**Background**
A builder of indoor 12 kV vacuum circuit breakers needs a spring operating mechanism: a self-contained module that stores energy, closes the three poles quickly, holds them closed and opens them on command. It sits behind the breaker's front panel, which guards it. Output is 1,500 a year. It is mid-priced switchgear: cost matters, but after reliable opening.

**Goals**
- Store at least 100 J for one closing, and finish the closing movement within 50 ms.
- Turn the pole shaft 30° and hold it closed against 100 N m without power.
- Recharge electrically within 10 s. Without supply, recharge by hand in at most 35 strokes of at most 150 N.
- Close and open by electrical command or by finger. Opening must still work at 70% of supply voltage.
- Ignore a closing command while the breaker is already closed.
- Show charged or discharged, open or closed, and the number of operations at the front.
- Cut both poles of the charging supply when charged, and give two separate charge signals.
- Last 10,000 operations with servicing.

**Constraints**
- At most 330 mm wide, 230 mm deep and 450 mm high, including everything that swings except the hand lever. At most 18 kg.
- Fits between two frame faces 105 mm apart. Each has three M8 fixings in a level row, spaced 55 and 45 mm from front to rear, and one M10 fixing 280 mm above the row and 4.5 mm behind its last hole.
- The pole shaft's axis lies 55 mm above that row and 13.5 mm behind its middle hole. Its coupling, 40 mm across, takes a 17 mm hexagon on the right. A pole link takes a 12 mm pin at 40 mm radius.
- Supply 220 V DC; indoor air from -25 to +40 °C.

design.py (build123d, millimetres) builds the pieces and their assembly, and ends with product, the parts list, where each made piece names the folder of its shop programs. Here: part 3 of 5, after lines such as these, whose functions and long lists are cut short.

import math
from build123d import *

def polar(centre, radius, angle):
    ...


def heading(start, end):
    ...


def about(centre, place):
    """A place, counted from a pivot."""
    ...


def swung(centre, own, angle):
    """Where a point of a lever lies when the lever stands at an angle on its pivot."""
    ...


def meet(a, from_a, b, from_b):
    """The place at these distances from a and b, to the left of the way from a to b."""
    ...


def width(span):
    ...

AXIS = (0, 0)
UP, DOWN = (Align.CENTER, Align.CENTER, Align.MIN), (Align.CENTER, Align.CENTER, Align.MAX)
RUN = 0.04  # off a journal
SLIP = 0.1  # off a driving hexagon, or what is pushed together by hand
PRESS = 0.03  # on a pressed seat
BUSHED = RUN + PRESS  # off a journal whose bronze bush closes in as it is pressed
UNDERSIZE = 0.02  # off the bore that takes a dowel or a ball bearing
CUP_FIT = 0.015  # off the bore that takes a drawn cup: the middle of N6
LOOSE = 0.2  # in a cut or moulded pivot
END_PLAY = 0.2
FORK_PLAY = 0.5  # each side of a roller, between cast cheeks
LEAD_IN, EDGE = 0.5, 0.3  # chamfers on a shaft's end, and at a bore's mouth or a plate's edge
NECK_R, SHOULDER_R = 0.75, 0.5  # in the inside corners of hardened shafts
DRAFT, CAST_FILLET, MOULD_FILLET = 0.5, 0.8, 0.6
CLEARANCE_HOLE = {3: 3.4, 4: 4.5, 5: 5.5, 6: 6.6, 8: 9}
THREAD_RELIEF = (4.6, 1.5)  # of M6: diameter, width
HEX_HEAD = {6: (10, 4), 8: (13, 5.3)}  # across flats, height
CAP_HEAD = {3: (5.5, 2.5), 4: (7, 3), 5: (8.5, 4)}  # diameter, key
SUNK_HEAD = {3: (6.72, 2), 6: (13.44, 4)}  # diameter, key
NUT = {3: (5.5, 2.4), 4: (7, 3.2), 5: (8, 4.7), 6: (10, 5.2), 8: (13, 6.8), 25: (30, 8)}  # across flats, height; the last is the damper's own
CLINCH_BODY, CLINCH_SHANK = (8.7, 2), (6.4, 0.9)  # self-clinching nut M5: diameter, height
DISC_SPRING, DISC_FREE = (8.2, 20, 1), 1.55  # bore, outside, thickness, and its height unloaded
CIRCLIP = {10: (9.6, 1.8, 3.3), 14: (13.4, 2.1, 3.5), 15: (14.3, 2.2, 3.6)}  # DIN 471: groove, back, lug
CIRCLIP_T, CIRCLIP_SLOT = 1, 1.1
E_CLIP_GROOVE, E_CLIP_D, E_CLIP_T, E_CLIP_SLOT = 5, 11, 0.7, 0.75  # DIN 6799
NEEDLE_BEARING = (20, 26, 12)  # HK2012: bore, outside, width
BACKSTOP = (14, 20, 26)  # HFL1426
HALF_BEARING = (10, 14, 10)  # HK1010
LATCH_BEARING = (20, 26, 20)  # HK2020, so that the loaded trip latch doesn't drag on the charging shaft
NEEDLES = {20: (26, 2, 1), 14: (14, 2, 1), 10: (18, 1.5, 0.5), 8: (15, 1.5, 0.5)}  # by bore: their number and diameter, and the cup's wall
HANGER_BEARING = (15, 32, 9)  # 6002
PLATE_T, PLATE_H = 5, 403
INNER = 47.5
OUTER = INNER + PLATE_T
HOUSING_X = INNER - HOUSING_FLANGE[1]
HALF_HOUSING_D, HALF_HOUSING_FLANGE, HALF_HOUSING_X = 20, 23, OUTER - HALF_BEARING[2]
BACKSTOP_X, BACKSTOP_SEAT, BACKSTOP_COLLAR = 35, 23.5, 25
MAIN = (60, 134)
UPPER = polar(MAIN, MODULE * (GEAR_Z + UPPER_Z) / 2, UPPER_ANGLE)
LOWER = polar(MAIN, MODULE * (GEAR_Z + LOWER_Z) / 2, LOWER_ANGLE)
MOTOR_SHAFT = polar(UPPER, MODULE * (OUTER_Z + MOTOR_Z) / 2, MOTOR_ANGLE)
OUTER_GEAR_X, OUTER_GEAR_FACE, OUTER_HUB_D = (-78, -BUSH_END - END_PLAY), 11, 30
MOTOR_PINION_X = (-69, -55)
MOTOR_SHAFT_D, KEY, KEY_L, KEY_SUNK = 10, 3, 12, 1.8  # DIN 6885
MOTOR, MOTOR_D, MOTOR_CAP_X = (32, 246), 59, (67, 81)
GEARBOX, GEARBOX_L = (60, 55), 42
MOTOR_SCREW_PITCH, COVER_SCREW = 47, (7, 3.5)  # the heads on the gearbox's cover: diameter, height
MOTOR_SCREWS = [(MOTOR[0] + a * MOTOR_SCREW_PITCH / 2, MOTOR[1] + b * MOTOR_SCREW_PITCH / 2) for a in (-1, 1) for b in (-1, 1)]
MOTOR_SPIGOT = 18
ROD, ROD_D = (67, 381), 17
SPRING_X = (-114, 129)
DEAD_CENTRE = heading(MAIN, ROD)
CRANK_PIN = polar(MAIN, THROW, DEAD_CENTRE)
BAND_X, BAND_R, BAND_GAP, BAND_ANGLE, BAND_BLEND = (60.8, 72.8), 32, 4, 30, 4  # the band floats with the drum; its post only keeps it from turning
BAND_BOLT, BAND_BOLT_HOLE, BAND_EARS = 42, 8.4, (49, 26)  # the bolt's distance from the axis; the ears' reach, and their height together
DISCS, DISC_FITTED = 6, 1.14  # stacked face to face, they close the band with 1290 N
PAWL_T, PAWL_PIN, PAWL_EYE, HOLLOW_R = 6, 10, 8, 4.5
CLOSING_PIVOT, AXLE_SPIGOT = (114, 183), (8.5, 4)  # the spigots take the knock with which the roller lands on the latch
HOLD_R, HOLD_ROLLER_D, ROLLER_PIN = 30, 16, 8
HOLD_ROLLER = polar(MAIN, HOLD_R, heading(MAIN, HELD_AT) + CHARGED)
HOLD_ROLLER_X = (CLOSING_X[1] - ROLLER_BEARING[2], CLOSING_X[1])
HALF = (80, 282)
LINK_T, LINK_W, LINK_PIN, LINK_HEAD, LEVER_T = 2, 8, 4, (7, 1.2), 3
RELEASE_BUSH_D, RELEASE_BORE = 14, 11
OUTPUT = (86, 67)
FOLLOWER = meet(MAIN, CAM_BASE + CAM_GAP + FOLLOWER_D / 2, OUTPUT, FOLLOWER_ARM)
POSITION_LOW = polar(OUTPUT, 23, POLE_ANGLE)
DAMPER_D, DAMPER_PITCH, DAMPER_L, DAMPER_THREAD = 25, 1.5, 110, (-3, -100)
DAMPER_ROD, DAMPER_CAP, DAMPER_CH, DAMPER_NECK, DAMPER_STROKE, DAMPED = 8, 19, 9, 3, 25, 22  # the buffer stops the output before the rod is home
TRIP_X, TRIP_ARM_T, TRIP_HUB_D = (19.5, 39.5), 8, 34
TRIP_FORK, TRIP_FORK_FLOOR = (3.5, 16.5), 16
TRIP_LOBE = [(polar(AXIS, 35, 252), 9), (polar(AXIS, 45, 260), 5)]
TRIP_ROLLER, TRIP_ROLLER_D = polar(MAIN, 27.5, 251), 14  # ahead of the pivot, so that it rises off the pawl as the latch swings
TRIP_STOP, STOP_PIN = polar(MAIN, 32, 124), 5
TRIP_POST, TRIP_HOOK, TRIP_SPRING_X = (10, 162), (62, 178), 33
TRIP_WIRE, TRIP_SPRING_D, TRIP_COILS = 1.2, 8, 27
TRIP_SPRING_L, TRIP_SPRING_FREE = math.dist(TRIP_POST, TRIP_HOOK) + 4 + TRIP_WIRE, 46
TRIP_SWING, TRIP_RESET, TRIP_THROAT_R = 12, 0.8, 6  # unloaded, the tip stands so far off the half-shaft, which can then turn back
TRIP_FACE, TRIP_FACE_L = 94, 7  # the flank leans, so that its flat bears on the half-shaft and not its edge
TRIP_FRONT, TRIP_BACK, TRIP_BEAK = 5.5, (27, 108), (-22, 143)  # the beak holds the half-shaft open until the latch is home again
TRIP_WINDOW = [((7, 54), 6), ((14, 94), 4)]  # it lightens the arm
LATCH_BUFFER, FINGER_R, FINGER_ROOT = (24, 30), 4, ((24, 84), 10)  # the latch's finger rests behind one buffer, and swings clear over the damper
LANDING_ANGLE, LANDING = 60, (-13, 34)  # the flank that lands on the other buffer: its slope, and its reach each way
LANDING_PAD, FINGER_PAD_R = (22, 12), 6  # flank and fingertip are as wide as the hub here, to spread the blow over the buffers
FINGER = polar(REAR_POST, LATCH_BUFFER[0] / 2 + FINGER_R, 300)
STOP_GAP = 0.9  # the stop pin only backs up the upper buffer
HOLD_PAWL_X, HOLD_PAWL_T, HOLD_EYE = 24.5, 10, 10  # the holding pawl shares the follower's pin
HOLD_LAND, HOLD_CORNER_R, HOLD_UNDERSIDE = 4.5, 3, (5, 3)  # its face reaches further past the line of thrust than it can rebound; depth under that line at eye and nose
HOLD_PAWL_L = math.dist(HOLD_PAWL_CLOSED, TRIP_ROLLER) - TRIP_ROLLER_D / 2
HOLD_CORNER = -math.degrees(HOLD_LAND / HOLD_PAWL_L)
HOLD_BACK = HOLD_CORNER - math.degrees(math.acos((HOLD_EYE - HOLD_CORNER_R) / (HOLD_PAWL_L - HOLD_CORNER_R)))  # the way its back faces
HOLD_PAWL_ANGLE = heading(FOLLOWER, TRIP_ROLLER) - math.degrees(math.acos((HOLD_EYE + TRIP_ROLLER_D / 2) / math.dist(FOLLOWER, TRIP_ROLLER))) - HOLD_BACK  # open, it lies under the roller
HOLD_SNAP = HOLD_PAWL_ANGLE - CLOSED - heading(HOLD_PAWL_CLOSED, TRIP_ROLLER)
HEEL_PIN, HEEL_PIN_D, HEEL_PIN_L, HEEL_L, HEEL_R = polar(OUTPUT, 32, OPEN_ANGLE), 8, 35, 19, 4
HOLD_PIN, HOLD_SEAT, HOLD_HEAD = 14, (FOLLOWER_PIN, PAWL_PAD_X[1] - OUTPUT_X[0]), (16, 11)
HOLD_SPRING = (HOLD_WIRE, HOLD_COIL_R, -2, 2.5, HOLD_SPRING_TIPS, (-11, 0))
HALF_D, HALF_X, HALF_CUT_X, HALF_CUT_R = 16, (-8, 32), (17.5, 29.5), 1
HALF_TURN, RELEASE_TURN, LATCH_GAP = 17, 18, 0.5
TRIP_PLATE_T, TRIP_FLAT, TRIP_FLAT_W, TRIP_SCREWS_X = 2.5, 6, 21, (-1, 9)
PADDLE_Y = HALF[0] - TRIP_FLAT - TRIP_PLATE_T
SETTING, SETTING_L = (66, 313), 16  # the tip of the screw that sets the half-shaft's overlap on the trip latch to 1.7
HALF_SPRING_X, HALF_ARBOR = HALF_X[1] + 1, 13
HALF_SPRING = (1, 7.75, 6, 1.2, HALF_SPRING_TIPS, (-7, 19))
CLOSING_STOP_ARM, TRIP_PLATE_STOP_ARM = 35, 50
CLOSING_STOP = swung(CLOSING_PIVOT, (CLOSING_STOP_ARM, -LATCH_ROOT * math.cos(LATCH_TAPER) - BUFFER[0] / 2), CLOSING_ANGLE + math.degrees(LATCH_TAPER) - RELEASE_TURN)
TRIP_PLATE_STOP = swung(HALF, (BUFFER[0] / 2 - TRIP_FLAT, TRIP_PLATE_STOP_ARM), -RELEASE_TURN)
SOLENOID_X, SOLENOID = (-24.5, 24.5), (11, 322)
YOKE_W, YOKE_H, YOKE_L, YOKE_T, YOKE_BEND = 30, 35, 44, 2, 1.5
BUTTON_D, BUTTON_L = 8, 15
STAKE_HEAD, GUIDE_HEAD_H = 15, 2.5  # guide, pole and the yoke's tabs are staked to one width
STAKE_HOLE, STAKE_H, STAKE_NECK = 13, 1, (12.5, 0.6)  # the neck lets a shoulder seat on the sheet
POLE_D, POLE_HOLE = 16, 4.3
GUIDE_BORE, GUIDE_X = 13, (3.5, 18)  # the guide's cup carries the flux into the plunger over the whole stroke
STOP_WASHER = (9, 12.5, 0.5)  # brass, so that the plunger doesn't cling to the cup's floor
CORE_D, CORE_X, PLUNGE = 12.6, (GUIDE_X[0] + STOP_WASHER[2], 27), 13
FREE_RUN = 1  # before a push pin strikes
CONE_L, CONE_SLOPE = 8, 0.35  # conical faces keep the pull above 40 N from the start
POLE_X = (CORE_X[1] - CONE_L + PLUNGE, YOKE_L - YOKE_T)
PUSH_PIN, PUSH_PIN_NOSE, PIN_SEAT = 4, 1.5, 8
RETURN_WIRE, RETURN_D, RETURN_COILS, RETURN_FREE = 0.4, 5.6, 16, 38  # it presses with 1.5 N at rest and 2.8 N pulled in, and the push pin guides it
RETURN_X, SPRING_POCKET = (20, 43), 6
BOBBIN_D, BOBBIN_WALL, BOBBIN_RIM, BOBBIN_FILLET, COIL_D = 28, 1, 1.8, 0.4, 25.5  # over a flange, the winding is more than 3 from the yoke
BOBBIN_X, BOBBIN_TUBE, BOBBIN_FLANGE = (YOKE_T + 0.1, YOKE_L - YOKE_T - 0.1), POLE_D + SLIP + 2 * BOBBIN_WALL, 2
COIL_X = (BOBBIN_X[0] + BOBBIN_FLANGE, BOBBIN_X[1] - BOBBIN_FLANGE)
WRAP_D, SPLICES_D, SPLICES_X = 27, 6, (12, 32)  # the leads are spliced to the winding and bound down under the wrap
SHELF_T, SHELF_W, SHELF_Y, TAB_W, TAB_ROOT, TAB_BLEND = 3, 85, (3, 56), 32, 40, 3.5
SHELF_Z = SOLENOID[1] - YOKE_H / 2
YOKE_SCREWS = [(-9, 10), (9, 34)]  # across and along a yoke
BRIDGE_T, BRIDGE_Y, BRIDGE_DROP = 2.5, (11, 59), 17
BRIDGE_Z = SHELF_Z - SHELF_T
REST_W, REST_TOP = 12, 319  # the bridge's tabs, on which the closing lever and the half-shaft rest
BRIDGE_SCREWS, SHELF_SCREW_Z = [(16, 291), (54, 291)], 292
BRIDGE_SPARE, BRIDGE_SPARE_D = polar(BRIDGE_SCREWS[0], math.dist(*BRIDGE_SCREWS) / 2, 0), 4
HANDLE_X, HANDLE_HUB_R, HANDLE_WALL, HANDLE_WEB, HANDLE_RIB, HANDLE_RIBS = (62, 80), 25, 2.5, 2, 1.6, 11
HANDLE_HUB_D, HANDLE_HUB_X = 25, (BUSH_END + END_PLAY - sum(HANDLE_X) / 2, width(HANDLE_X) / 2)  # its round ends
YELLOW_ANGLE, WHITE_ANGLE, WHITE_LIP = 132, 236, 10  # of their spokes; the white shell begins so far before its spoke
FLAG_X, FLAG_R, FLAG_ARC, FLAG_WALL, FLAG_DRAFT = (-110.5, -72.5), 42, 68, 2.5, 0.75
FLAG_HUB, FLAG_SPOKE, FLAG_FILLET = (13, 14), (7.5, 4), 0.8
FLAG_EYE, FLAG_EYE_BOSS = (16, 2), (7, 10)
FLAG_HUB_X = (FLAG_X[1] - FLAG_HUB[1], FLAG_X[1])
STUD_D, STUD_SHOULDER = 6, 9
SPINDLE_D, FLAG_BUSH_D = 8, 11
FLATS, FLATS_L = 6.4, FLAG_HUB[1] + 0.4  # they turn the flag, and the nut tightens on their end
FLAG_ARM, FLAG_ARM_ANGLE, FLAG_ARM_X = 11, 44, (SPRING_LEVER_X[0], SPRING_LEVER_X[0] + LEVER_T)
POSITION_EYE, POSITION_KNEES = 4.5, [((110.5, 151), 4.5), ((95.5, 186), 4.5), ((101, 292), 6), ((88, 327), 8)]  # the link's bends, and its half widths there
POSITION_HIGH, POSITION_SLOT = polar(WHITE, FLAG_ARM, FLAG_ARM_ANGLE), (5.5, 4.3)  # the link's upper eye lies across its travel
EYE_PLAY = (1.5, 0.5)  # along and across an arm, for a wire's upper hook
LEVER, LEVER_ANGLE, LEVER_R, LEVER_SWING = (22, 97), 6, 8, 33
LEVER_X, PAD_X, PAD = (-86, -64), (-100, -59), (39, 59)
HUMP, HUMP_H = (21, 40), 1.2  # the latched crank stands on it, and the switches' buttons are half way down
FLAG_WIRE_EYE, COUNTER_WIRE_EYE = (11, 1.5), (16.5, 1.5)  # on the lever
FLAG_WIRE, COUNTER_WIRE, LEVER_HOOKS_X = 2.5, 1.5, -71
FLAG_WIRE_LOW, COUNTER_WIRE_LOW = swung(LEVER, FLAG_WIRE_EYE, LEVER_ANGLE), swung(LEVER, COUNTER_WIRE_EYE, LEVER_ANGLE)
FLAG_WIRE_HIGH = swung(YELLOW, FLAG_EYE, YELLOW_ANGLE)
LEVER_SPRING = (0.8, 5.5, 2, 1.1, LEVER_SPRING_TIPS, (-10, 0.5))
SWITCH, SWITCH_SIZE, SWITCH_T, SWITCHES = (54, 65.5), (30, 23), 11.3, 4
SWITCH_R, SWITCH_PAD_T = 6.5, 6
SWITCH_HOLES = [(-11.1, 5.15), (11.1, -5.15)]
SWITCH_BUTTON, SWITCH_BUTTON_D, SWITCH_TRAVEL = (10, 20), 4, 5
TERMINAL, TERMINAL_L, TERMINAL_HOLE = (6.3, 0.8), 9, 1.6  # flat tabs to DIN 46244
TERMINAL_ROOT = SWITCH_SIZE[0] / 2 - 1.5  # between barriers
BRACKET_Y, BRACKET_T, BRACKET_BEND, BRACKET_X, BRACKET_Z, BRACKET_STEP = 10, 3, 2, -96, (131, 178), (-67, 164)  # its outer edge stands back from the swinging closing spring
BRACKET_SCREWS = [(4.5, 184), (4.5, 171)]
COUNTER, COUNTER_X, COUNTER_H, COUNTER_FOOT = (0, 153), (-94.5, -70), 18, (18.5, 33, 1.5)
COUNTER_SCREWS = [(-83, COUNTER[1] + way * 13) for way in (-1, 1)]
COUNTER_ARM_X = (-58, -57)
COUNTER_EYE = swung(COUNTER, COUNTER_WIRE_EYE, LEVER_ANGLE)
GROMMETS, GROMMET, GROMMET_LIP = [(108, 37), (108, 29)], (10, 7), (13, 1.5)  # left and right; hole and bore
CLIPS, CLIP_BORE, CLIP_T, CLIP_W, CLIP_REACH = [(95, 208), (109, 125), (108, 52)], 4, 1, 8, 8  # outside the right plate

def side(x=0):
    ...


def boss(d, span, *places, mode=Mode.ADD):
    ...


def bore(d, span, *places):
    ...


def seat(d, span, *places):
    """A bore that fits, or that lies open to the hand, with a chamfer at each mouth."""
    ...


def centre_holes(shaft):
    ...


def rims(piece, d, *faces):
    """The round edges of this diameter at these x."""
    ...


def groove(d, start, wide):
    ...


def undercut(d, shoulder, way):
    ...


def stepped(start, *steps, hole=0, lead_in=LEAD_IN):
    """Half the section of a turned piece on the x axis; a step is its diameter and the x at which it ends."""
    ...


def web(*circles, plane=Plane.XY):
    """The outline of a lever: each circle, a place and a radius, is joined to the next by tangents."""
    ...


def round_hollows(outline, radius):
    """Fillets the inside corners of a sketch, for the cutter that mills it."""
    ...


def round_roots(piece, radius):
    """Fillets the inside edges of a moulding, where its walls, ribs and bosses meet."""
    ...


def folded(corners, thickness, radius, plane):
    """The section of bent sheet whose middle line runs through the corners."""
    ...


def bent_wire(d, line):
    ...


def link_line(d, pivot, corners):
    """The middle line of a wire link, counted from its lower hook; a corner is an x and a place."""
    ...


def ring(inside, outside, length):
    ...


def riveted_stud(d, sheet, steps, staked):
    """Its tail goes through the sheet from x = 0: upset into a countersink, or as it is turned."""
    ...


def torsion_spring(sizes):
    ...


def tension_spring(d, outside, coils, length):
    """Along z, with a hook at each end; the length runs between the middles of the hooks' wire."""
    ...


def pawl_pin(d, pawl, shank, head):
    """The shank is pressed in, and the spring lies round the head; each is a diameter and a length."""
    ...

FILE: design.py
def make_holding_pawl():  # the line of thrust lies along y
    heel = swung(AXIS, about(FOLLOWER, meet(FOLLOWER, HEEL_L, HEEL_PIN, HEEL_PIN_D / 2 + HEEL_R)), HOLD_SNAP - HOLD_PAWL_ANGLE)
    corner, chin = polar(AXIS, HOLD_PAWL_L - HOLD_CORNER_R, HOLD_CORNER), polar(AXIS, HOLD_PAWL_L, math.degrees(HOLD_UNDERSIDE[1] / HOLD_PAWL_L))
    with BuildPart() as pawl:
        with BuildSketch(side()) as outline:
            with BuildLine():
                flanks = Polyline(chin, (0, HOLD_UNDERSIDE[0]), polar(AXIS, HOLD_EYE, HOLD_BACK), polar(corner, HOLD_CORNER_R, HOLD_BACK))
                run_off = RadiusArc(flanks @ 1, polar(AXIS, HOLD_PAWL_L, HOLD_CORNER), -HOLD_CORNER_R)
                RadiusArc(run_off @ 1, chin, -HOLD_PAWL_L)
            make_face()
            fillet(outline.vertices().sort_by_distance((*chin, 0))[0], 1)
            Circle(HOLD_EYE)
            add(web((AXIS, HEEL_R + 1), (heel, HEEL_R)))  # behind the roller, the heel rests on its pin
            round_hollows(outline, HOLLOW_R)
        extrude(amount=HOLD_PAWL_T)
        seat(HOLD_PIN, (0, HOLD_PAWL_T))
    return pawl.part


def make_holding_pawl_pin():
    return pawl_pin(HOLD_PIN, HOLD_PAWL_T, HOLD_SEAT, HOLD_HEAD)


def make_holding_pawl_spring():
    return torsion_spring(HOLD_SPRING)


def make_trip_latch():
    through, hub, roller, finger = (0, width(TRIP_X)), (AXIS, TRIP_HUB_D / 2), about(MAIN, TRIP_ROLLER), about(MAIN, FINGER)
    reach, rest = math.dist(MAIN, HALF), about(MAIN, TRIP_STOP)[0] + STOP_PIN / 2 + STOP_GAP
    bearing = polar(about(MAIN, HALF), HALF_D / 2 + TRIP_RESET, TRIP_FACE + 90)
    throat, chin = polar(bearing, -TRIP_FACE_L, TRIP_FACE), (TRIP_FRONT, TRIP_BEAK[1] - 3)
    axle = swung(AXIS, about(MAIN, CLOSING_PIVOT), TRIP_SWING)
    landing = polar(axle, LATCH_BUFFER[0] / 2, LANDING_ANGLE + 90)
    flank = [polar(landing, along, LANDING_ANGLE) for along in LANDING]
    with BuildPart() as latch:
        with BuildSketch(side()) as arm:
            Polygon((rest + 1, 0), (15, 0), *flank, FINGER_ROOT[0], TRIP_BACK, throat, polar(bearing, 3, TRIP_FACE), (TRIP_BEAK[0], reach), TRIP_BEAK, chin, (TRIP_FRONT, 102), (rest, 32), (rest, 21), (rest + 1, 18), align=None)
            Circle(reach - LATCH_GAP, mode=Mode.INTERSECT)
            add(web(FINGER_ROOT, (finger, FINGER_R)))
            round_hollows(arm, TRIP_THROAT_R)
            add(web(*TRIP_WINDOW), mode=Mode.SUBTRACT)
        extrude(amount=TRIP_ARM_T)
        with BuildSketch(side()):
            with Locations(landing):
                SlotOverall(*LANDING_PAD, rotation=LANDING_ANGLE)
            with Locations(finger):
                Circle(FINGER_PAD_R)
            add(arm.sketch_local, mode=Mode.INTERSECT)
        extrude(amount=through[1])
        round_roots(latch, CAST_FILLET)
        extrude(web(hub, *TRIP_LOBE, hub, plane=side()), amount=through[1])
        fillet(rims(latch, TRIP_HUB_D, TRIP_ARM_T), CAST_FILLET)
        with BuildSketch():
            with Locations((TRIP_FORK[0], -TRIP_FORK_FLOOR)):
                RectangleRounded(width(TRIP_FORK), reach, CAST_FILLET, align=(Align.MIN, Align.MAX))
        revolve(axis=Axis.X, revolution_arc=180, mode=Mode.SUBTRACT)
        seat(LATCH_BEARING[1] - CUP_FIT, through)
        seat(ROLLER_PIN - UNDERSIZE, through, roller)
        bore(4, through, about(MAIN, TRIP_HOOK))  # M4
    return latch.part


def make_trip_roller():
    return ring(ROLLER_PIN + RUN, TRIP_ROLLER_D, width(TRIP_FORK) - 2 * FORK_PLAY)


def make_trip_latch_spring():
    return tension_spring(TRIP_WIRE, TRIP_SPRING_D, TRIP_COILS, TRIP_SPRING_L)


def make_half_shaft():
    journal, shoulder, end = HALF_BEARING[0], HALF_HOUSING_X - END_PLAY, OUTER + LEAD_IN
    steps = (journal, 1 - shoulder), (RELEASE_BORE - BUSHED, HALF_X[0]), (HALF_D, HALF_X[1]), (HALF_ARBOR, shoulder), (journal, end)
    with BuildPart() as shaft:
        revolve(stepped(-end, *steps), Axis.X)
        fillet(rims(shaft, HALF_ARBOR, HALF_X[1]), SHOULDER_R)
        with BuildSketch(Plane.XY.rotated((heading(HALF, MAIN) + HALF_TURN, 0, 0))):
            with Locations((HALF_CUT_X[0], 0)):
                RectangleRounded(width(HALF_CUT_X), HALF_D, HALF_CUT_R, align=Align.MIN)
        extrude(amount=HALF_D, both=True, mode=Mode.SUBTRACT)
        with Locations((sum(TRIP_SCREWS_X) / 2, -TRIP_FLAT, 0)):
            Box(TRIP_FLAT_W, HALF_D, HALF_D, align=(Align.CENTER, Align.MAX, Align.CENTER), mode=Mode.SUBTRACT)
        with Locations(*[Plane.XZ.shift_origin((x, 0, 0)) for x in TRIP_SCREWS_X]):
            Hole(4 / 2)  # M4
        undercut(journal, 1 - shoulder, -1)
        undercut(RELEASE_BORE, HALF_X[0], -1)
        undercut(journal, shoulder, 1)
        centre_holes(shaft)
    return shaft.part


def make_trip_plate():
    left, right, top = TRIP_SCREWS_X[0] - 5, TRIP_SCREWS_X[1] + 5, TRIP_PLATE_STOP_ARM + 5
    with BuildPart() as plate:
        with BuildSketch(Plane.XZ) as outline:
            Polygon((left, -6), (right, -6), (right, 12), (HALF_X[1], 12), (HALF_X[1], top), (right, top), (left, 18), align=None)
            fillet(outline.vertices(), 2)
            with Locations(*[(x, 0) for x in TRIP_SCREWS_X]):
                Circle(CLEARANCE_HOLE[4] / 2, mode=Mode.SUBTRACT)
            with Locations((SOLENOID_X[1], SETTING[1] - HALF[1])):
                Circle(4 / 2, mode=Mode.SUBTRACT)  # M4
        extrude(amount=TRIP_PLATE_T)
    return plate.part


def make_half_shaft_spring():
    return torsion_spring(HALF_SPRING)


# Solenoids: each lies along its own x, from the yoke's front face


def stake_head(height, hole, staked):
    """Diameter and height of a turned end where it stands out of the yoke's sheet: as it is upset, or before."""
    d = STAKE_HEAD if staked else STAKE_HOLE - SLIP
    return d, round(height * (STAKE_HEAD**2 - hole**2) / (d**2 - hole**2), 1)


def cone(d):
    """Half the section of the plunger's cone, from its base at x = 0 to this diameter."""
    length = (CORE_D - d) / 2 / CONE_SLOPE
    with BuildSketch() as section:
        Polygon((0, 0), (length, 0), (length, d / 2), (0, CORE_D / 2), align=None)
    return section.sketch


def make_yoke(staked=True):
    middle, leg, tab = (YOKE_H - YOKE_T) / 2, YOKE_L - YOKE_T, STAKE_HOLE - LOOSE
    with BuildPart() as yoke:
        extrude(folded([(leg, middle), (YOKE_T / 2, middle), (YOKE_T / 2, -middle), (leg, -middle)], YOKE_T, YOKE_BEND, Plane.XZ), amount=YOKE_W / 2, both=True)
        with BuildSketch(Plane.XY.offset(middle), Plane.XY.offset(-middle)):  # tabs
            with Locations((YOKE_L, 0)):
                Rectangle(YOKE_T, tab, align=(Align.MAX, Align.CENTER))
                head = STAKE_HEAD if staked else tab
                Rectangle(STAKE_H * STAKE_HEAD / head, head, align=(Align.MIN, Align.CENTER))
        extrude(amount=YOKE_T / 2, both=True)
        bore(STAKE_HOLE, (0, YOKE_T))
        with Locations(*[(along, -across, -middle) for across, along in YOKE_SCREWS]):
            Cylinder(3 / 2, YOKE_T, mode=Mode.SUBTRACT)  # M3
    return yoke.part


def make_yoke_plate():
    with BuildPart() as plate:
        with BuildSketch(side()):
            Rectangle(YOKE_W, YOKE_H)
            Circle(STAKE_HOLE / 2, mode=Mode.SUBTRACT)
            with GridLocations(0, YOKE_H, 1, 2):
                Rectangle(STAKE_HOLE, 2 * YOKE_T + SLIP, mode=Mode.SUBTRACT)
        extrude(amount=YOKE_T)
    return plate.part


def make_bobbin():
    start, middle, tube = BOBBIN_X[0], sum(BOBBIN_X) / 2, BOBBIN_TUBE / 2
    waist, slope = tube - BOBBIN_WALL, math.tan(math.radians(DRAFT))
    with BuildPart() as bobbin:
        with BuildSketch():
            Polygon((start, waist + slope * (middle - start)), (middle, waist), (middle, tube), (start + BOBBIN_FLANGE, tube), (start + BOBBIN_RIM, BOBBIN_D / 2), (start, BOBBIN_D / 2), align=None)
        revolve(axis=Axis.X)
        fillet(rims(bobbin, BOBBIN_TUBE, start + BOBBIN_FLANGE), BOBBIN_FILLET)
        mirror(about=side(middle))
    return bobbin.part


def make_solenoid_coil():  # one shape for both windings: the opening coil fills the same room with thicker wire
    with BuildPart() as coil:
        boss(COIL_D, COIL_X)
        bore(BOBBIN_TUBE, COIL_X)
        fillet(rims(coil, BOBBIN_TUBE, *COIL_X), BOBBIN_FILLET)
    return coil.part


def make_coil_wrap():
    with BuildPart() as wrap:
        boss(WRAP_D, COIL_X)
        boss(SPLICES_D, SPLICES_X, (-COIL_D / 2, 0))
        bore(COIL_D, COIL_X)
    return wrap.part


def make_plunger_guide(staked=True):
    head, height = stake_head(GUIDE_HEAD_H, BUTTON_D, staked)
    with BuildPart() as guide:
        revolve(stepped(-height, (head, 0), (STAKE_HOLE - SLIP, YOKE_T), (POLE_D, GUIDE_X[1]), hole=BUTTON_D, lead_in=EDGE), Axis.X)
        groove(STAKE_NECK[0], YOKE_T, -STAKE_NECK[1])
        bore(GUIDE_BORE, GUIDE_X)
    return guide.part


def make_stop_washer():
    inside, outside, thickness = STOP_WASHER
    with BuildPart() as washer:
        boss(outside, (0, thickness))
        bore(inside, (0, thickness))
    return washer.part


def make_pole_piece(staked=True):
    head, height = stake_head(STAKE_H, POLE_HOLE, staked)
    with BuildPart() as pole:
        revolve(stepped(POLE_X[0], (POLE_D, POLE_X[1]), (STAKE_HOLE - SLIP, YOKE_L), (head, YOKE_L + height), hole=POLE_HOLE, lead_in=EDGE), Axis.X)
        groove(STAKE_NECK[0], POLE_X[1], STAKE_NECK[1])
        revolve(Pos(POLE_X[0]) * cone(SPRING_POCKET), Axis.X, mode=Mode.SUBTRACT)
        bore(SPRING_POCKET, RETURN_X)
    return pole.part


def make_plunger():
    base, seat = CORE_X[1] - CONE_L, RETURN_X[0] - PIN_SEAT
    with BuildPart() as plunger:
        revolve(stepped(-BUTTON_L, (BUTTON_D - SLIP, CORE_X[0]), (CORE_D, base), lead_in=0), Axis.X)
        revolve(Pos(base) * cone(CORE_D - 2 * CONE_SLOPE * CONE_L), Axis.X)
        chamfer(rims(plunger, BUTTON_D - SLIP, -BUTTON_L), LEAD_IN)
        bore(SPRING_POCKET, RETURN_X)
        bore(PUSH_PIN, (seat, RETURN_X[0]))
        bore(PUSH_PIN - 0.2, (seat - 1, seat))  # drilled ahead of the reamer
    return plunger.part


def make_push_pin():
    with BuildPart() as pin:
        boss(PUSH_PIN + PRESS, (RETURN_X[0] - PIN_SEAT, PADDLE_Y - FREE_RUN - SOLENOID[0]))
        fillet(pin.edges().sort_by(Axis.X)[-1], PUSH_PIN_NOSE)
        chamfer(pin.edges().sort_by(Axis.X)[0], LEAD_IN)
    return pin.part


def make_plunger_spring():
    with BuildPart() as spring:
        with BuildSketch():
            Circle(RETURN_D / 2)
            Circle(RETURN_D / 2 - RETURN_WIRE, mode=Mode.SUBTRACT)
        extrude(amount=width(RETURN_X))
    return spring.part

def make_solenoid_shelf():
    screw, middle = SHELF_SCREW_Z - SHELF_Z, SHELF_Y[0] + SHELF_T / 2
    edge, root = SHELF_Y[0] + SHELF_T + BRIDGE_T, -SHELF_T - BRIDGE_T - 0.5
    with BuildPart() as shelf:
        extrude(folded([(edge + 1, -SHELF_T / 2), (middle, -SHELF_T / 2), (middle, screw - 9)], SHELF_T, BRIDGE_T, side()), amount=TAB_ROOT / 2, both=True)
        with BuildSketch(Plane.XZ.offset(-middle)) as waste:
            with Locations((0, root)):
                Rectangle(2 * TAB_ROOT, TAB_ROOT, align=(Align.CENTER, Align.MAX))
                Rectangle(TAB_W, root - screw + 9, align=(Align.CENTER, Align.MAX), mode=Mode.SUBTRACT)
            fillet(waste.vertices().group_by(Axis.Y)[-1].sort_by(Axis.X)[1:3], TAB_BLEND)
            fillet(waste.vertices().group_by(Axis.Y)[1], 11)
        extrude(amount=SHELF_T, both=True, mode=Mode.SUBTRACT)
        with Locations((0, edge, 0)):
            Box(SHELF_W, SHELF_Y[1] - edge, SHELF_T, align=(Align.CENTER, Align.MIN, Align.MAX))
        with Locations(Plane.XZ.shift_origin((0, 0, screw))):
            Hole(CLEARANCE_HOLE[5] / 2)
        with Locations(*[Plane((x + across, SOLENOID[0] + along, -SHELF_T), z_dir=(0, 0, -1)) for x in SOLENOID_X for across, along in YOKE_SCREWS]):
            CounterSinkHole(CLEARANCE_HOLE[3] / 2, SUNK_HEAD[3][0] / 2, SHELF_T, 90)
    return shelf.part


def make_solenoid_bridge():
    top, flange, tab = -BRIDGE_T / 2, INNER - BRIDGE_T / 2, SHELF_Y[0] + SHELF_T + BRIDGE_T / 2
    with BuildPart() as bridge:
        extrude(folded([(-flange, -BRIDGE_DROP), (-flange, top), (flange, top), (flange, -BRIDGE_DROP)], BRIDGE_T, BRIDGE_T, Plane.XZ.offset(-BRIDGE_Y[0])), amount=width(BRIDGE_Y), dir=(0, 1, 0))
        extrude(folded([(BRIDGE_Y[0] + 1, top), (tab, top), (tab, -BRIDGE_DROP)], BRIDGE_T, BRIDGE_T, side()), amount=TAB_W / 2 - 6, both=True)
        for x, face in zip(SOLENOID_X, (PADDLE_Y, SETTING[0])):
            rest = face - BRIDGE_T / 2
            extrude(folded([(BRIDGE_Y[1] - 1, top), (rest, top), (rest, REST_TOP - BRIDGE_Z)], BRIDGE_T, BRIDGE_T, side(x)), amount=REST_W / 2, both=True)
        bore(CLEARANCE_HOLE[5], (-INNER, INNER), *[(y, z - BRIDGE_Z) for y, z in BRIDGE_SCREWS])
        bore(BRIDGE_SPARE_D, (-INNER, INNER), about((0, BRIDGE_Z), BRIDGE_SPARE))
        with Locations(Plane.XZ.shift_origin((0, 0, SHELF_SCREW_Z - BRIDGE_Z))):
            Hole(CLINCH_SHANK[0] / 2)
    return bridge.part


# Flags, switch lever and counter


def wire_eye(wire, place, depth, draft=0):
    with BuildSketch(side()) as eye:
        with Locations(place):
            SlotOverall(wire + EYE_PLAY[0], wire + EYE_PLAY[1], rotation=heading(AXIS, place))
    extrude(eye.sketch, amount=depth, taper=-draft, mode=Mode.SUBTRACT)


def drafted_bore(d, span, flats=None):
    """Two core pins form it, and meet in the middle."""
    with BuildSketch(side(sum(span) / 2)) as waist:
        Circle(d / 2)
        if flats:
            Rectangle(d, flats, mode=Mode.INTERSECT)
    extrude(waist.sketch, amount=width(span) / 2, both=True, taper=-DRAFT, mode=Mode.SUBTRACT)


def flag_body(*bosses, lip=0):
    """The spoke lies along y; the shell reaches from it toward -x. A boss on the spoke is its place, and its diameter and length."""
    with BuildPart() as flag:
        with BuildSketch(side()):
            Circle(FLAG_R)
            Circle(FLAG_R - FLAG_WALL, mode=Mode.SUBTRACT)
            Polygon(AXIS, polar(AXIS, 2 * FLAG_R, -lip), polar(AXIS, 2 * FLAG_R, FLAG_ARC - lip), align=None, mode=Mode.INTERSECT)
        extrude(amount=-width(FLAG_X), taper=FLAG_DRAFT)
        with BuildSketch(side()):
            Rectangle(FLAG_R - 1, FLAG_SPOKE[1], align=Align.MIN)
        extrude(amount=-FLAG_SPOKE[0], taper=FLAG_DRAFT)
        for place, (d, length) in ((AXIS, FLAG_HUB), *bosses):
            with BuildSketch(side()):
                with Locations(Location(place, 90)):
                    Circle(d / 2)
            extrude(amount=-length, taper=FLAG_DRAFT)
        round_roots(flag, FLAG_FILLET)
    return flag.part


def make_charge_flag():
    with BuildPart() as flag:
        add(flag_body((FLAG_EYE, FLAG_EYE_BOSS)))
        wire_eye(FLAG_WIRE, FLAG_EYE, -FLAG_EYE_BOSS[1], FLAG_DRAFT)
        drafted_bore(STUD_D + LOOSE, (-FLAG_HUB[1], 0))
    return flag.part


def make_position_flag():
    with BuildPart() as flag:
        add(flag_body(lip=WHITE_LIP))
        drafted_bore(SPINDLE_D, (-FLAG_HUB[1], 0), flats=FLATS + SLIP)
    return flag.part


def pivot_stud(span, staked):
    """Riveted into the left plate; what turns on it lies over this span, behind an E-clip."""
    shoulder, end = -OUTER - span[1] - END_PLAY, -OUTER - span[0] + END_PLAY
    with BuildPart() as stud:
        add(riveted_stud(STUD_D, PLATE_T, [(STUD_SHOULDER, shoulder), (STUD_D, end + 2.5)], staked))
        groove(E_CLIP_GROOVE, end, E_CLIP_SLOT)
    return stud.part


def make_flag_stud(staked=True):
    return pivot_stud(FLAG_HUB_X, staked)


def make_lever_stud(staked=True):
    return pivot_stud(LEVER_X, staked)


def make_flag_bush():
    with BuildPart() as bush:
        revolve(stepped(FLAG_X[1] + END_PLAY, (FLAG_BUSH_D, -OUTER), (FLAG_BUSH_D - 1 + PRESS, -INNER), hole=SPINDLE_D, lead_in=EDGE), Axis.X)
    return bush.part


def make_flag_spindle():
    with BuildPart() as spindle:
        revolve(stepped(FLAG_X[1] - FLAG_HUB[1] - 6.5, (STUD_D, FLAG_X[1] - FLATS_L), (SPINDLE_D - 0.1, END_PLAY - INNER), (FLAG_BUSH_D, FLAG_ARM_X[0]), (STUD_D, FLAG_ARM_X[1])), Axis.X)  # M6 at the left
        with BuildSketch(side(FLAG_X[1])):
            Circle(SPINDLE_D)
            Rectangle(2 * SPINDLE_D, FLATS, mode=Mode.SUBTRACT)
        extrude(amount=-FLATS_L, mode=Mode.SUBTRACT)
        groove(THREAD_RELIEF[0], FLAG_X[1] - FLATS_L, -THREAD_RELIEF[1])
    return spindle.part


def make_flag_arm():
    with BuildPart() as arm:
        extrude(web((AXIS, 6), ((FLAG_ARM, 0), 4.5), plane=side()), amount=width(FLAG_ARM_X))
        bore(STUD_D + 0.1, (0, width(FLAG_ARM_X)))
        bore(LINK_PIN, (0, width(FLAG_ARM_X)), (FLAG_ARM, 0))
    return arm.part


def make_position_link():  # lies between the left plate and its two levers
    spine = [(about(POSITION_LOW, place), half) for place, half in ((POSITION_LOW, POSITION_EYE), *POSITION_KNEES, (POSITION_HIGH, POSITION_EYE))]
    with BuildPart() as link:
        extrude(web(*spine, plane=side()), amount=LINK_T)
        bore(LINK_PIN + 0.1, (0, LINK_T))
        with BuildSketch(side()):
            with Locations(spine[-1][0]):
                SlotOverall(*POSITION_SLOT, rotation=heading(POSITION_LOW, POSITION_HIGH) - 90)
        extrude(amount=LINK_T, mode=Mode.SUBTRACT)
    return link.part


def make_switch_lever():
    left, right = LEVER_X
    eyes = (right - LEVER_T, right)
    with BuildSketch(side(right)) as section:
        Circle(LEVER_R)
        with Locations((0, LEVER_R)):
            Rectangle(PAD[1], LEVER_T, align=(Align.MIN, Align.MAX))
    with BuildPart() as lever:
        for end in PAD_X:
            extrude(section.sketch, amount=end - right, taper=DRAFT)
        with BuildSketch() as plan:
            front = [PAD[0] + abs(end - root) * math.tan(math.radians(2 * DRAFT)) for end, root in zip(PAD_X, LEVER_X)]
            Polygon((left, -PAD[0]), (right, -PAD[0]), (right, PAD[0]), (PAD_X[1], front[1]), (PAD_X[1], 2 * PAD[1]), (PAD_X[0], 2 * PAD[1]), (PAD_X[0], front[0]), (left, PAD[0]), align=None)
            fillet(plan.vertices().filter_by(lambda corner: corner.X != right), 2)
        extrude(amount=2 * LEVER_R, both=True, mode=Mode.INTERSECT)
        with BuildSketch(side(right)):
            Polygon((0, -3), (21, -3), (30, LEVER_R - 1), (0, LEVER_R - 1), align=None)
        extrude(amount=-LEVER_T, taper=DRAFT)
        for face, inward in zip(LEVER_X, (1, -1)):
            with BuildSketch():
                deep, outer, inner = face + inward * (width(LEVER_X) - LEVER_T) / 2, LEVER_R - 1.6, STUD_D / 2 + 1.5
                Polygon((face, inner), (deep, inner + 0.15), (deep, outer - 0.15), (face, outer), align=None)
            revolve(axis=Axis.X, mode=Mode.SUBTRACT)
        round_roots(lever, MOULD_FILLET)
        with BuildSketch(side(right)):
            with BuildLine():
                hump = SagittaArc(*[(y, LEVER_R - 1) for y in HUMP], HUMP_H + 1)
                Line(hump @ 0, hump @ 1)
            make_face()
        extrude(amount=width(LEVER_X), dir=(-1, 0, 0), taper=DRAFT)
        drafted_bore(STUD_D + LOOSE, LEVER_X)
        bore(FLAG_WIRE + LOOSE, eyes, FLAG_WIRE_EYE)
        bore(COUNTER_WIRE + LOOSE, eyes, COUNTER_WIRE_EYE)
    return lever.part


def make_switch_lever_spring():
    return torsion_spring(LEVER_SPRING)


def flag_wire_line():
    top, low = FLAG_WIRE_HIGH, FLAG_WIRE_LOW
    outer, inner = FLAG_X[1] - FLAG_EYE_BOSS[1] - FLAG_WIRE, LEVER_X[1] + FLAG_WIRE
    return link_line(FLAG_WIRE, low, [(FLAG_X[1], top), (outer, top), (outer, (3, 200)), (-78, (18, 184)), (inner, (low[0], 155)), (inner, low), (LEVER_HOOKS_X, low)])


def make_flag_wire():
    return bent_wire(FLAG_WIRE, flag_wire_line())


def counter_wire_line():
    x, low = COUNTER_ARM_X[0] - 1.3, COUNTER_WIRE_LOW
    return link_line(COUNTER_WIRE, low, [(-OUTER - 1, COUNTER_EYE), (x, COUNTER_EYE), (x, low), (LEVER_HOOKS_X, low)])


def make_counter_wire():
    return bent_wire(COUNTER_WIRE, counter_wire_line())


def make_switch_pad():
    with BuildPart() as pad:
        with BuildSketch(side()):
            RectangleRounded(*SWITCH_SIZE, SWITCH_R)
        extrude(amount=SWITCH_PAD_T)
        bore(CLEARANCE_HOLE[3], (0, SWITCH_PAD_T), *SWITCH_HOLES)
    return pad.part


def make_counter_bracket():
    face, flange, bend = BRACKET_Y + BRACKET_T / 2, -OUTER - BRACKET_T / 2, BRACKET_T + BRACKET_BEND
    with BuildPart() as bracket:
        with BuildSketch(Plane.XZ.offset(-BRACKET_Y)) as front:
            Polygon((BRACKET_X, BRACKET_Z[0]), (BRACKET_STEP[0], BRACKET_Z[0]), BRACKET_STEP, (-OUTER - bend, BRACKET_STEP[1]), (-OUTER - bend, BRACKET_Z[1]), (BRACKET_X, BRACKET_Z[1]), align=None)
            fillet(front.vertices().sort_by(Axis.X)[:4], 1.5)
            with Locations(*COUNTER_SCREWS):
                Circle(3 / 2, mode=Mode.SUBTRACT)  # M3
        extrude(amount=-BRACKET_T)
        extrude(folded([(flange - bend, face), (flange, face), (flange, face - bend)], BRACKET_T, BRACKET_BEND, Plane.XY.offset(BRACKET_STEP[1])), amount=BRACKET_Z[1] - BRACKET_STEP[1], dir=(0, 0, 1))
        with BuildSketch(side(-OUTER)):
            with Locations((0, BRACKET_STEP[1])):
                Rectangle(BRACKET_Y - BRACKET_BEND, 26, align=Align.MIN)
        extrude(amount=-BRACKET_T)
        bore(CLEARANCE_HOLE[4], (-OUTER - BRACKET_T, -OUTER), *BRACKET_SCREWS)
    return bracket.part


# Bought units


def make_gearmotor_case():
    shaft, screws = about(MOTOR, MOTOR_SHAFT), [about(MOTOR, screw) for screw in MOTOR_SCREWS]
    cap, end = (x + INNER for x in MOTOR_CAP_X)
    with BuildPart() as case:
        with BuildSketch(side()):
            RectangleRounded(*GEARBOX, 2)
        extrude(amount=GEARBOX_L)
        with BuildSketch(side()):
            with Locations((0, -GEARBOX[1] / 2)):
                RectangleRounded(40, 16, 3)  # room for the last wheel
        extrude(amount=GEARBOX_L - 4)
        with BuildSketch(side(GEARBOX_L - 4)):
            Rectangle(GEARBOX[0] + 2, GEARBOX[1] + 2)
            RectangleRounded(GEARBOX[0] - 1, GEARBOX[1] - 1, 2, mode=Mode.SUBTRACT)
        extrude(amount=0.5, mode=Mode.SUBTRACT)  # seam of the cover
        with Locations((GEARBOX_L / 2, -GEARBOX[0] / 2, -8)):
            Box(GEARBOX_L, 2, 1.2, mode=Mode.SUBTRACT)
        with Locations((0, -GEARBOX[0] / 2, 4)):
            Box(7, 6, 24, mode=Mode.SUBTRACT)
        revolve(stepped(GEARBOX_L, (MOTOR_D, cap - 0.6), (MOTOR_D - 1, cap), (MOTOR_D, end), lead_in=1), Axis.X)
        boss(COVER_SCREW[0], (GEARBOX_L, GEARBOX_L + COVER_SCREW[1]), *screws)
        fillet(rims(case, COVER_SCREW[0], GEARBOX_L + COVER_SCREW[1]), 1)
        with BuildSketch(side(GEARBOX_L + COVER_SCREW[1])):
            with Locations(*screws):
                RegularPolygon(CAP_HEAD[4][1] / 2, 6, major_radius=False)
        extrude(amount=-2, mode=Mode.SUBTRACT)
        boss(MOTOR_SPIGOT - RUN, (-PLATE_T, 0), shaft)
        bore(12 + RUN, (-PLATE_T, 20), shaft)
        bore(5, (0, 12), *screws)  # M5
    return case.part


def make_gearmotor_shaft():
    start, end = (x + INNER for x in MOTOR_PINION_X)
    with BuildPart() as shaft:
        revolve(stepped(start - 2.5, (MOTOR_SHAFT_D, end), (12, 20 - END_PLAY)), Axis.X)
        groove(CIRCLIP[MOTOR_SHAFT_D][0], start, -CIRCLIP_SLOT)
        with BuildSketch(Plane.XZ.offset(KEY_SUNK - MOTOR_SHAFT_D / 2)):
            with Locations(((start + end) / 2, 0)):
                SlotOverall(KEY_L, KEY)
        extrude(amount=-KEY, mode=Mode.SUBTRACT)
    return shaft.part


def make_motor_key():
    with BuildPart() as key:
        with BuildSketch(Plane.XZ):
            SlotOverall(KEY_L, KEY)
        extrude(amount=-KEY)
    return key.part


def make_damper_body():
    high = (Align.CENTER, Align.CENTER, Align.MAX)
    with BuildPart() as body:
        Cylinder(DAMPER_D / 2 - DAMPER_PITCH, DAMPER_L, align=high)
        with Locations((0, 0, -3)):
            Cylinder(DAMPER_D / 2, DAMPER_L - 3 - 0.4 * DAMPER_D, align=high)
        with Locations((0, 0.37 * DAMPER_D + 5, 0.3 * DAMPER_D - DAMPER_L), (0, -0.37 * DAMPER_D - 5, 0.3 * DAMPER_D - DAMPER_L)):
            Box(DAMPER_D, 10, DAMPER_D, align=high, mode=Mode.SUBTRACT)  # spanner flats
        Cylinder(DAMPER_ROD / 2 + 0.1, DAMPER_STROKE + 2 * DAMPER_ROD + 2, align=high, mode=Mode.SUBTRACT)
    return body.part


def make_damper_rod():
    with BuildPart() as rod:
        with Locations((0, 0, -2 * DAMPER_ROD)):
            Cylinder(DAMPER_ROD / 2, DAMPER_STROKE + 3 + 2 * DAMPER_ROD, align=(Align.CENTER, Align.CENTER, Align.MIN))
        with Locations((0, 0, DAMPER_STROKE + 3)):
            Cylinder(DAMPER_CAP / 2, DAMPER_CH, align=(Align.CENTER, Align.CENTER, Align.MIN))
        chamfer(rod.edges().group_by(Axis.Z)[-1], 0.3 * DAMPER_CH)
    return rod.part


def make_microswitch_body():
    with BuildPart() as body:
        with BuildSketch(side()):
            RectangleRounded(*SWITCH_SIZE, SWITCH_R)
        extrude(amount=SWITCH_T)
        chamfer(body.edges().filter_by(Plane.YZ), 0.5)
        with Locations(*[(SWITCH_T / 2, way * SWITCH_SIZE[0] / 2, 0) for way in (-1, 1)]):
            Box(TERMINAL[0] + 2, SWITCH_SIZE[0] - 2 * TERMINAL_ROOT, SWITCH_SIZE[1], mode=Mode.SUBTRACT)
        with Locations((SWITCH_T / 2, SWITCH_BUTTON[0], SWITCH_SIZE[1] / 2 + 0.8)):
            Cylinder(3.2, 5, align=DOWN)
            Cylinder(SWITCH_BUTTON_D / 2 + 0.05, 10.8, align=DOWN, mode=Mode.SUBTRACT)
        bore(3.1, (0, SWITCH_T), *SWITCH_HOLES)
    return body.part


def make_microswitch_terminal(droop):
    """It leaves the body along y, and is bent down by the droop."""
    wide, thick = TERMINAL
    knee = (1.5, 0)
    with BuildPart() as terminal:
        if droop:
            extrude(folded([AXIS, knee, polar(knee, TERMINAL_L, -droop)], thick, thick, side()), amount=wide / 2, both=True)
        else:
            Box(wide, knee[0] + TERMINAL_L, thick, align=(Align.CENTER, Align.MIN, Align.CENTER))
        chamfer(terminal.edges().filter_by(Axis((0, 0, 0), (0, *polar(AXIS, 1, 90 - droop)))).group_by(Axis.Y)[-1], 1)
        with Locations(at(0, polar(knee, TERMINAL_L - 4, -droop), -droop)):
            Cylinder(TERMINAL_HOLE / 2, 2 * thick, mode=Mode.SUBTRACT)
    return terminal.part


def make_microswitch_button():
    with BuildPart() as button:
        with Locations((SWITCH_T / 2, *SWITCH_BUTTON)):
            Cylinder(SWITCH_BUTTON_D / 2, 13.5, align=(Align.CENTER, Align.CENTER, Align.MAX))
        fillet(button.edges().sort_by(Axis.Z)[-1], 1.5)
    return button.part


def make_counter_case():
    back = BRACKET_Y - COUNTER[0]
    with BuildPart() as case:
        with BuildSketch(side(COUNTER_X[0])) as section:
            Rectangle(2 * back, COUNTER_H)
            fillet(section.vertices().group_by(Axis.X)[0], 3)
        extrude(amount=width(COUNTER_X))
        with BuildSketch(Plane.XZ.offset(-back)):
            with Locations((COUNTER_SCREWS[0][0], 0)):
                Rectangle(*COUNTER_FOOT[:2])
            with Locations(*[(x, z - COUNTER[1]) for x, z in COUNTER_SCREWS]):
                Circle(CLEARANCE_HOLE[3] / 2, mode=Mode.SUBTRACT)
        extrude(amount=COUNTER_FOOT[2])
        with Locations(side(COUNTER_X[1])):
            Cone(7.5, 4, 8, align=(Align.CENTER, Align.CENTER, Align.MIN))
        bore(3.1, (COUNTER_X[1] - 5, COUNTER_X[1] + 8))
        with Locations((COUNTER_X[0] + 10.5, -back, 0)):
            Box(15, 4, 7, mode=Mode.SUBTRACT)
    return case.part


def make_counter_wheels():
    with BuildPart() as wheels:
        with Locations((COUNTER_X[0] + 10.5, COUNTER[0] - BRACKET_Y + 2, 0)):
            Box(15, 1.7, 7, align=(Align.CENTER, Align.MAX, Align.CENTER))
            with Locations((0, -1.7, 0)), GridLocations(3, 0, 4, 1):
                Box(0.4, 1.4, 7, mode=Mode.SUBTRACT)
    return wheels.part


def make_counter_arm():
    eye = about(COUNTER, COUNTER_EYE)
    with BuildPart() as arm:
        revolve(stepped(COUNTER_X[1] - 5 + END_PLAY, (3, COUNTER_X[1] + 8 + END_PLAY), (8, COUNTER_ARM_X[1] + 1.5)), Axis.X)
        extrude(web((AXIS, 3.5), (eye, 2.5), plane=side(COUNTER_ARM_X[0])), amount=width(COUNTER_ARM_X))
        bore(COUNTER_WIRE + SLIP, COUNTER_ARM_X, eye)
    return arm.part


def make_grommet():
    lip, thick = GROMMET_LIP
    with BuildPart() as grommet:
        revolve(stepped(-thick, (lip, 0), (GROMMET[0], PLATE_T), (lip, PLATE_T + thick), hole=GROMMET[1]), Axis.X)
    return grommet.part


def make_cable_clip():
    outside = CLIP_BORE / 2 + CLIP_T
    with BuildPart() as clip:
        with BuildSketch():
            Circle(outside)
            with Locations((-outside, 0)):
                Rectangle(2 * CLIP_T, CLIP_REACH + CLIP_W / 2, align=Align.MIN)
            Circle(CLIP_BORE / 2, mode=Mode.SUBTRACT)
        extrude(amount=CLIP_W / 2, both=True)
        fillet(clip.edges().filter_by(Axis.X).group_by(Axis.Y)[-1], 3)
        bore(CLEARANCE_HOLE[4], (-outside, 0), (CLIP_REACH, 0))
    return clip.part


# Standard parts, along z


def hex_blank(flats, height):
    with BuildPart() as blank:
        Cylinder(flats / math.sqrt(3), height, align=UP)
        chamfer(blank.edges().filter_by(GeomType.CIRCLE), 0.07 * flats)
        with BuildSketch():
            RegularPolygon(flats / 2, 6, major_radius=False)
        extrude(amount=height, mode=Mode.INTERSECT)
    return blank.part


def shank(d, length):
    with BuildPart() as rod:
        Cylinder(d / 2, length, align=DOWN)
        chamfer(rod.edges().sort_by(Axis.Z)[0], min(0.12 * d, 0.6))
    return rod.part


def make_hex_bolt(d, length):
    with BuildPart() as bolt:
        add(hex_blank(*HEX_HEAD[d]))
        add(shank(d, length))
    return bolt.part


def make_cap_screw(d, length):
    head, key = CAP_HEAD[d]
    with BuildPart() as screw:
        Cylinder(head / 2, d, align=UP)
        chamfer(screw.edges().sort_by(Axis.Z)[-1], 0.09 * d)
        add(shank(d, length))
        with BuildSketch(Plane.XY.offset(d)):
            RegularPolygon(key / 2, 6, major_radius=False)
        extrude(amount=-0.55 * d, mode=Mode.SUBTRACT)
    return screw.part


def make_sunk_screw(d, length):
    head, key = SUNK_HEAD[d]
    with BuildPart() as screw:
        Cone(d / 2, head / 2, (head - d) / 2, align=DOWN)
        add(shank(d, length))
        with BuildSketch():
            RegularPolygon(key / 2, 6, major_radius=False)
        extrude(amount=-0.44 * d, mode=Mode.SUBTRACT)
    return screw.part


def make_set_screw(d, length):
    with BuildPart() as screw:
        add(shank(d, length))
        with BuildSketch():
            RegularPolygon(d / 4, 6, major_radius=False)
        extrude(amount=-0.6 * d, mode=Mode.SUBTRACT)
    return screw.part


def make_nut(d):
    with BuildPart() as nut:
        add(hex_blank(*NUT[d]))
        Hole(d / 2)
    return nut.part


def make_clinch_nut():
    with BuildPart() as nut:
        for (d, height), way in ((CLINCH_BODY, UP), (CLINCH_SHANK, DOWN)):
            Cylinder(d / 2, height, align=way)
        Hole(5 / 2)
    return nut.part


def make_washer(inside, outside, thickness):
    with BuildPart() as washer:
        Cylinder(outside / 2, thickness, align=UP)
        Hole(inside / 2)
    return washer.part


def make_disc_spring():  # as it is fitted
    inside, outside, thickness = DISC_SPRING
    with BuildPart() as disc:
        with BuildSketch(Plane.XZ):
            Polygon((inside / 2, 0), (outside / 2, DISC_FITTED - thickness), (outside / 2, DISC_FITTED), (inside / 2, thickness), align=None)
        revolve(axis=Axis.Z)
    return disc.part


def make_dowel(d, length):
    with BuildPart() as dowel:
        Cylinder(d / 2, length, align=UP)
        chamfer(dowel.edges().filter_by(GeomType.CIRCLE), 0.1 * d)
    return dowel.part


def make_circlip(d):
    seat, back, lug = CIRCLIP[d]
    with BuildPart() as clip:
        with BuildSketch():
            with Locations((0, 0.2 * back)):
                Circle(seat / 2 + 0.8 * back)
            Rectangle(10, seat, align=(Align.CENTER, Align.MAX))
            Circle(seat / 2 + lug, mode=Mode.INTERSECT)
            Circle(seat / 2, mode=Mode.SUBTRACT)
            Rectangle(3, seat, align=(Align.CENTER, Align.MAX), mode=Mode.SUBTRACT)
            with Locations(*[(way * 3.2, -math.sqrt(((seat + lug) / 2) ** 2 - 3.2**2)) for way in (-1, 1)]):
                Circle(0.8, mode=Mode.SUBTRACT)
        extrude(amount=CIRCLIP_T)
    return clip.part


def make_bearing_ring(inside, outside, bearing=HANGER_BEARING):
    with BuildPart() as race:
        Cylinder(outside / 2, bearing[2], align=UP)
        Hole(inside / 2)
        chamfer(race.edges().filter_by(GeomType.CIRCLE).filter_by(lambda edge: round(2 * edge.radius, 1) in bearing), 0.3)
    return race.part


def make_drawn_cup(inside, outside, length):
    _, needle, wall = NEEDLES[inside]
    with BuildPart() as cup:
        Cylinder(outside / 2, length)
        fillet(cup.edges().filter_by(GeomType.CIRCLE), 0.8 * wall)
        Cylinder(outside / 2 - wall, length - 2 * wall, mode=Mode.SUBTRACT)
        Hole(inside / 2 + 0.2 * needle)
    return cup.part


def make_caged_needles(bearing):
    count, needle, wall = NEEDLES[bearing[0]]
    middle, room = (bearing[0] + needle) / 2, bearing[2] - 2 * wall
    with BuildPart() as needles:
        Cylinder(middle + 0.25 * needle, room - 0.2)
        Cylinder(middle - 0.2 * needle, room, mode=Mode.SUBTRACT)
        with PolarLocations(middle, count):
            Cylinder(needle / 2 - 0.01, room - 0.4 * needle - 0.6)
    return needles.part


def make_wrapped_bush(inside, outside, length, lead_in):
    with BuildPart() as bush:
        Cylinder(outside / 2, length, align=UP)
        chamfer(bush.edges().filter_by(GeomType.CIRCLE), lead_in, lead_in * math.tan(math.radians(20)), reference=bush.faces().filter_by(GeomType.CYLINDER)[0])
        Hole(inside / 2)
        chamfer(bush.edges().filter_by(GeomType.CIRCLE).group_by(SortBy.RADIUS)[0], 0.1 * (outside - inside))
        Box(0.1 + 0.008 * outside, outside, 3 * length, align=(Align.CENTER, Align.MAX, Align.CENTER), mode=Mode.SUBTRACT)  # its butt joint
    return bush.part


def make_e_clip():
    with BuildPart() as clip:
        Cylinder(E_CLIP_D / 2, E_CLIP_T, align=UP)
        Hole(E_CLIP_GROOVE / 2)
        Box(E_CLIP_D, 0.82 * E_CLIP_GROOVE, 2, align=(Align.MIN, Align.CENTER, Align.CENTER), mode=Mode.SUBTRACT)
    return clip.part


# Placing


def at(x, place=AXIS, angle=0):
    return Pos(x, *place) * Rot(angle, 0, 0)


def end_for_end(x, place, angle=0):
    return at(x, place, angle) * Rot(0, 0, 180)


def both_sides(x, place):
    """A turned piece at the left and at the right, pointing outward from x."""
    return [end_for_end(-x, place), at(x, place)]


def facing(way, x, place):
    """A standard part whose z points along +x or -x."""
    return Pos(x, *place) * Rot(0, 90 * way, 0)


def from_front(x, y, z):
    return Pos(x, y, z) * Rot(90, 0, 0)


def from_rear(x, y, z):
    return Pos(x, y, z) * Rot(-90, 0, 0)


def hooked(x, start, end, seat, wire):
    return at(x, polar(start, -(seat + wire) / 2, heading(start, end)), heading(start, end) - 90) * Rot(0, 0, 90)


def copies(piece, *numbers):
    return [f"{piece}-{n}" for n in numbers]


def ones(*pieces):
    return [f"{piece}-1" for piece in pieces]


if __name__ == "__main__":
    WAYS = (-1, 1)
    eyes = [(way, x, place, DEAD_CENTRE + turn) for place, turn in ((ROD, -90), (CRANK_PIN, 90)) for way, x in zip(WAYS, SPRING_X)]
    journals = [*both_sides(HOUSING_X, MAIN), *both_sides(HOUSING_X, OUTPUT)]
    bearings = [facing(way, way * (HOUSING_X + NEEDLE_BEARING[2] / 2), place) for place in (MAIN, OUTPUT) for way in WAYS]
    half_bearings = [facing(way, way * (HALF_HOUSING_X + HALF_BEARING[2] / 2), HALF) for way in WAYS]
    clutch_hubs = [(OUTER_GEAR_X, UPPER), ([sum(HANDLE_X) / 2 + x for x in HANDLE_HUB_X], LOWER)]
    clutches = [facing(1, sum(span) / 2, place) for span, place in clutch_hubs]
    backstop = facing(1, BACKSTOP_X + BACKSTOP[2] / 2, UPPER)
    upper_ear = at(sum(BAND_X) / 2, MAIN, BAND_ANGLE) * Pos(0, BAND_BOLT, BAND_EARS[1] / 2)
    roller_bearing, latch_bearing = facing(1, sum(HOLD_ROLLER_X) / 2, HOLD_ROLLER), facing(1, sum(TRIP_X) / 2, MAIN)
    buffer_studs = [at(-INNER, CLOSING_STOP), end_for_end(INNER, TRIP_PLATE_STOP)]
    solenoids = [Pos(x, *SOLENOID) * Rot(0, 0, 90) for x in SOLENOID_X]
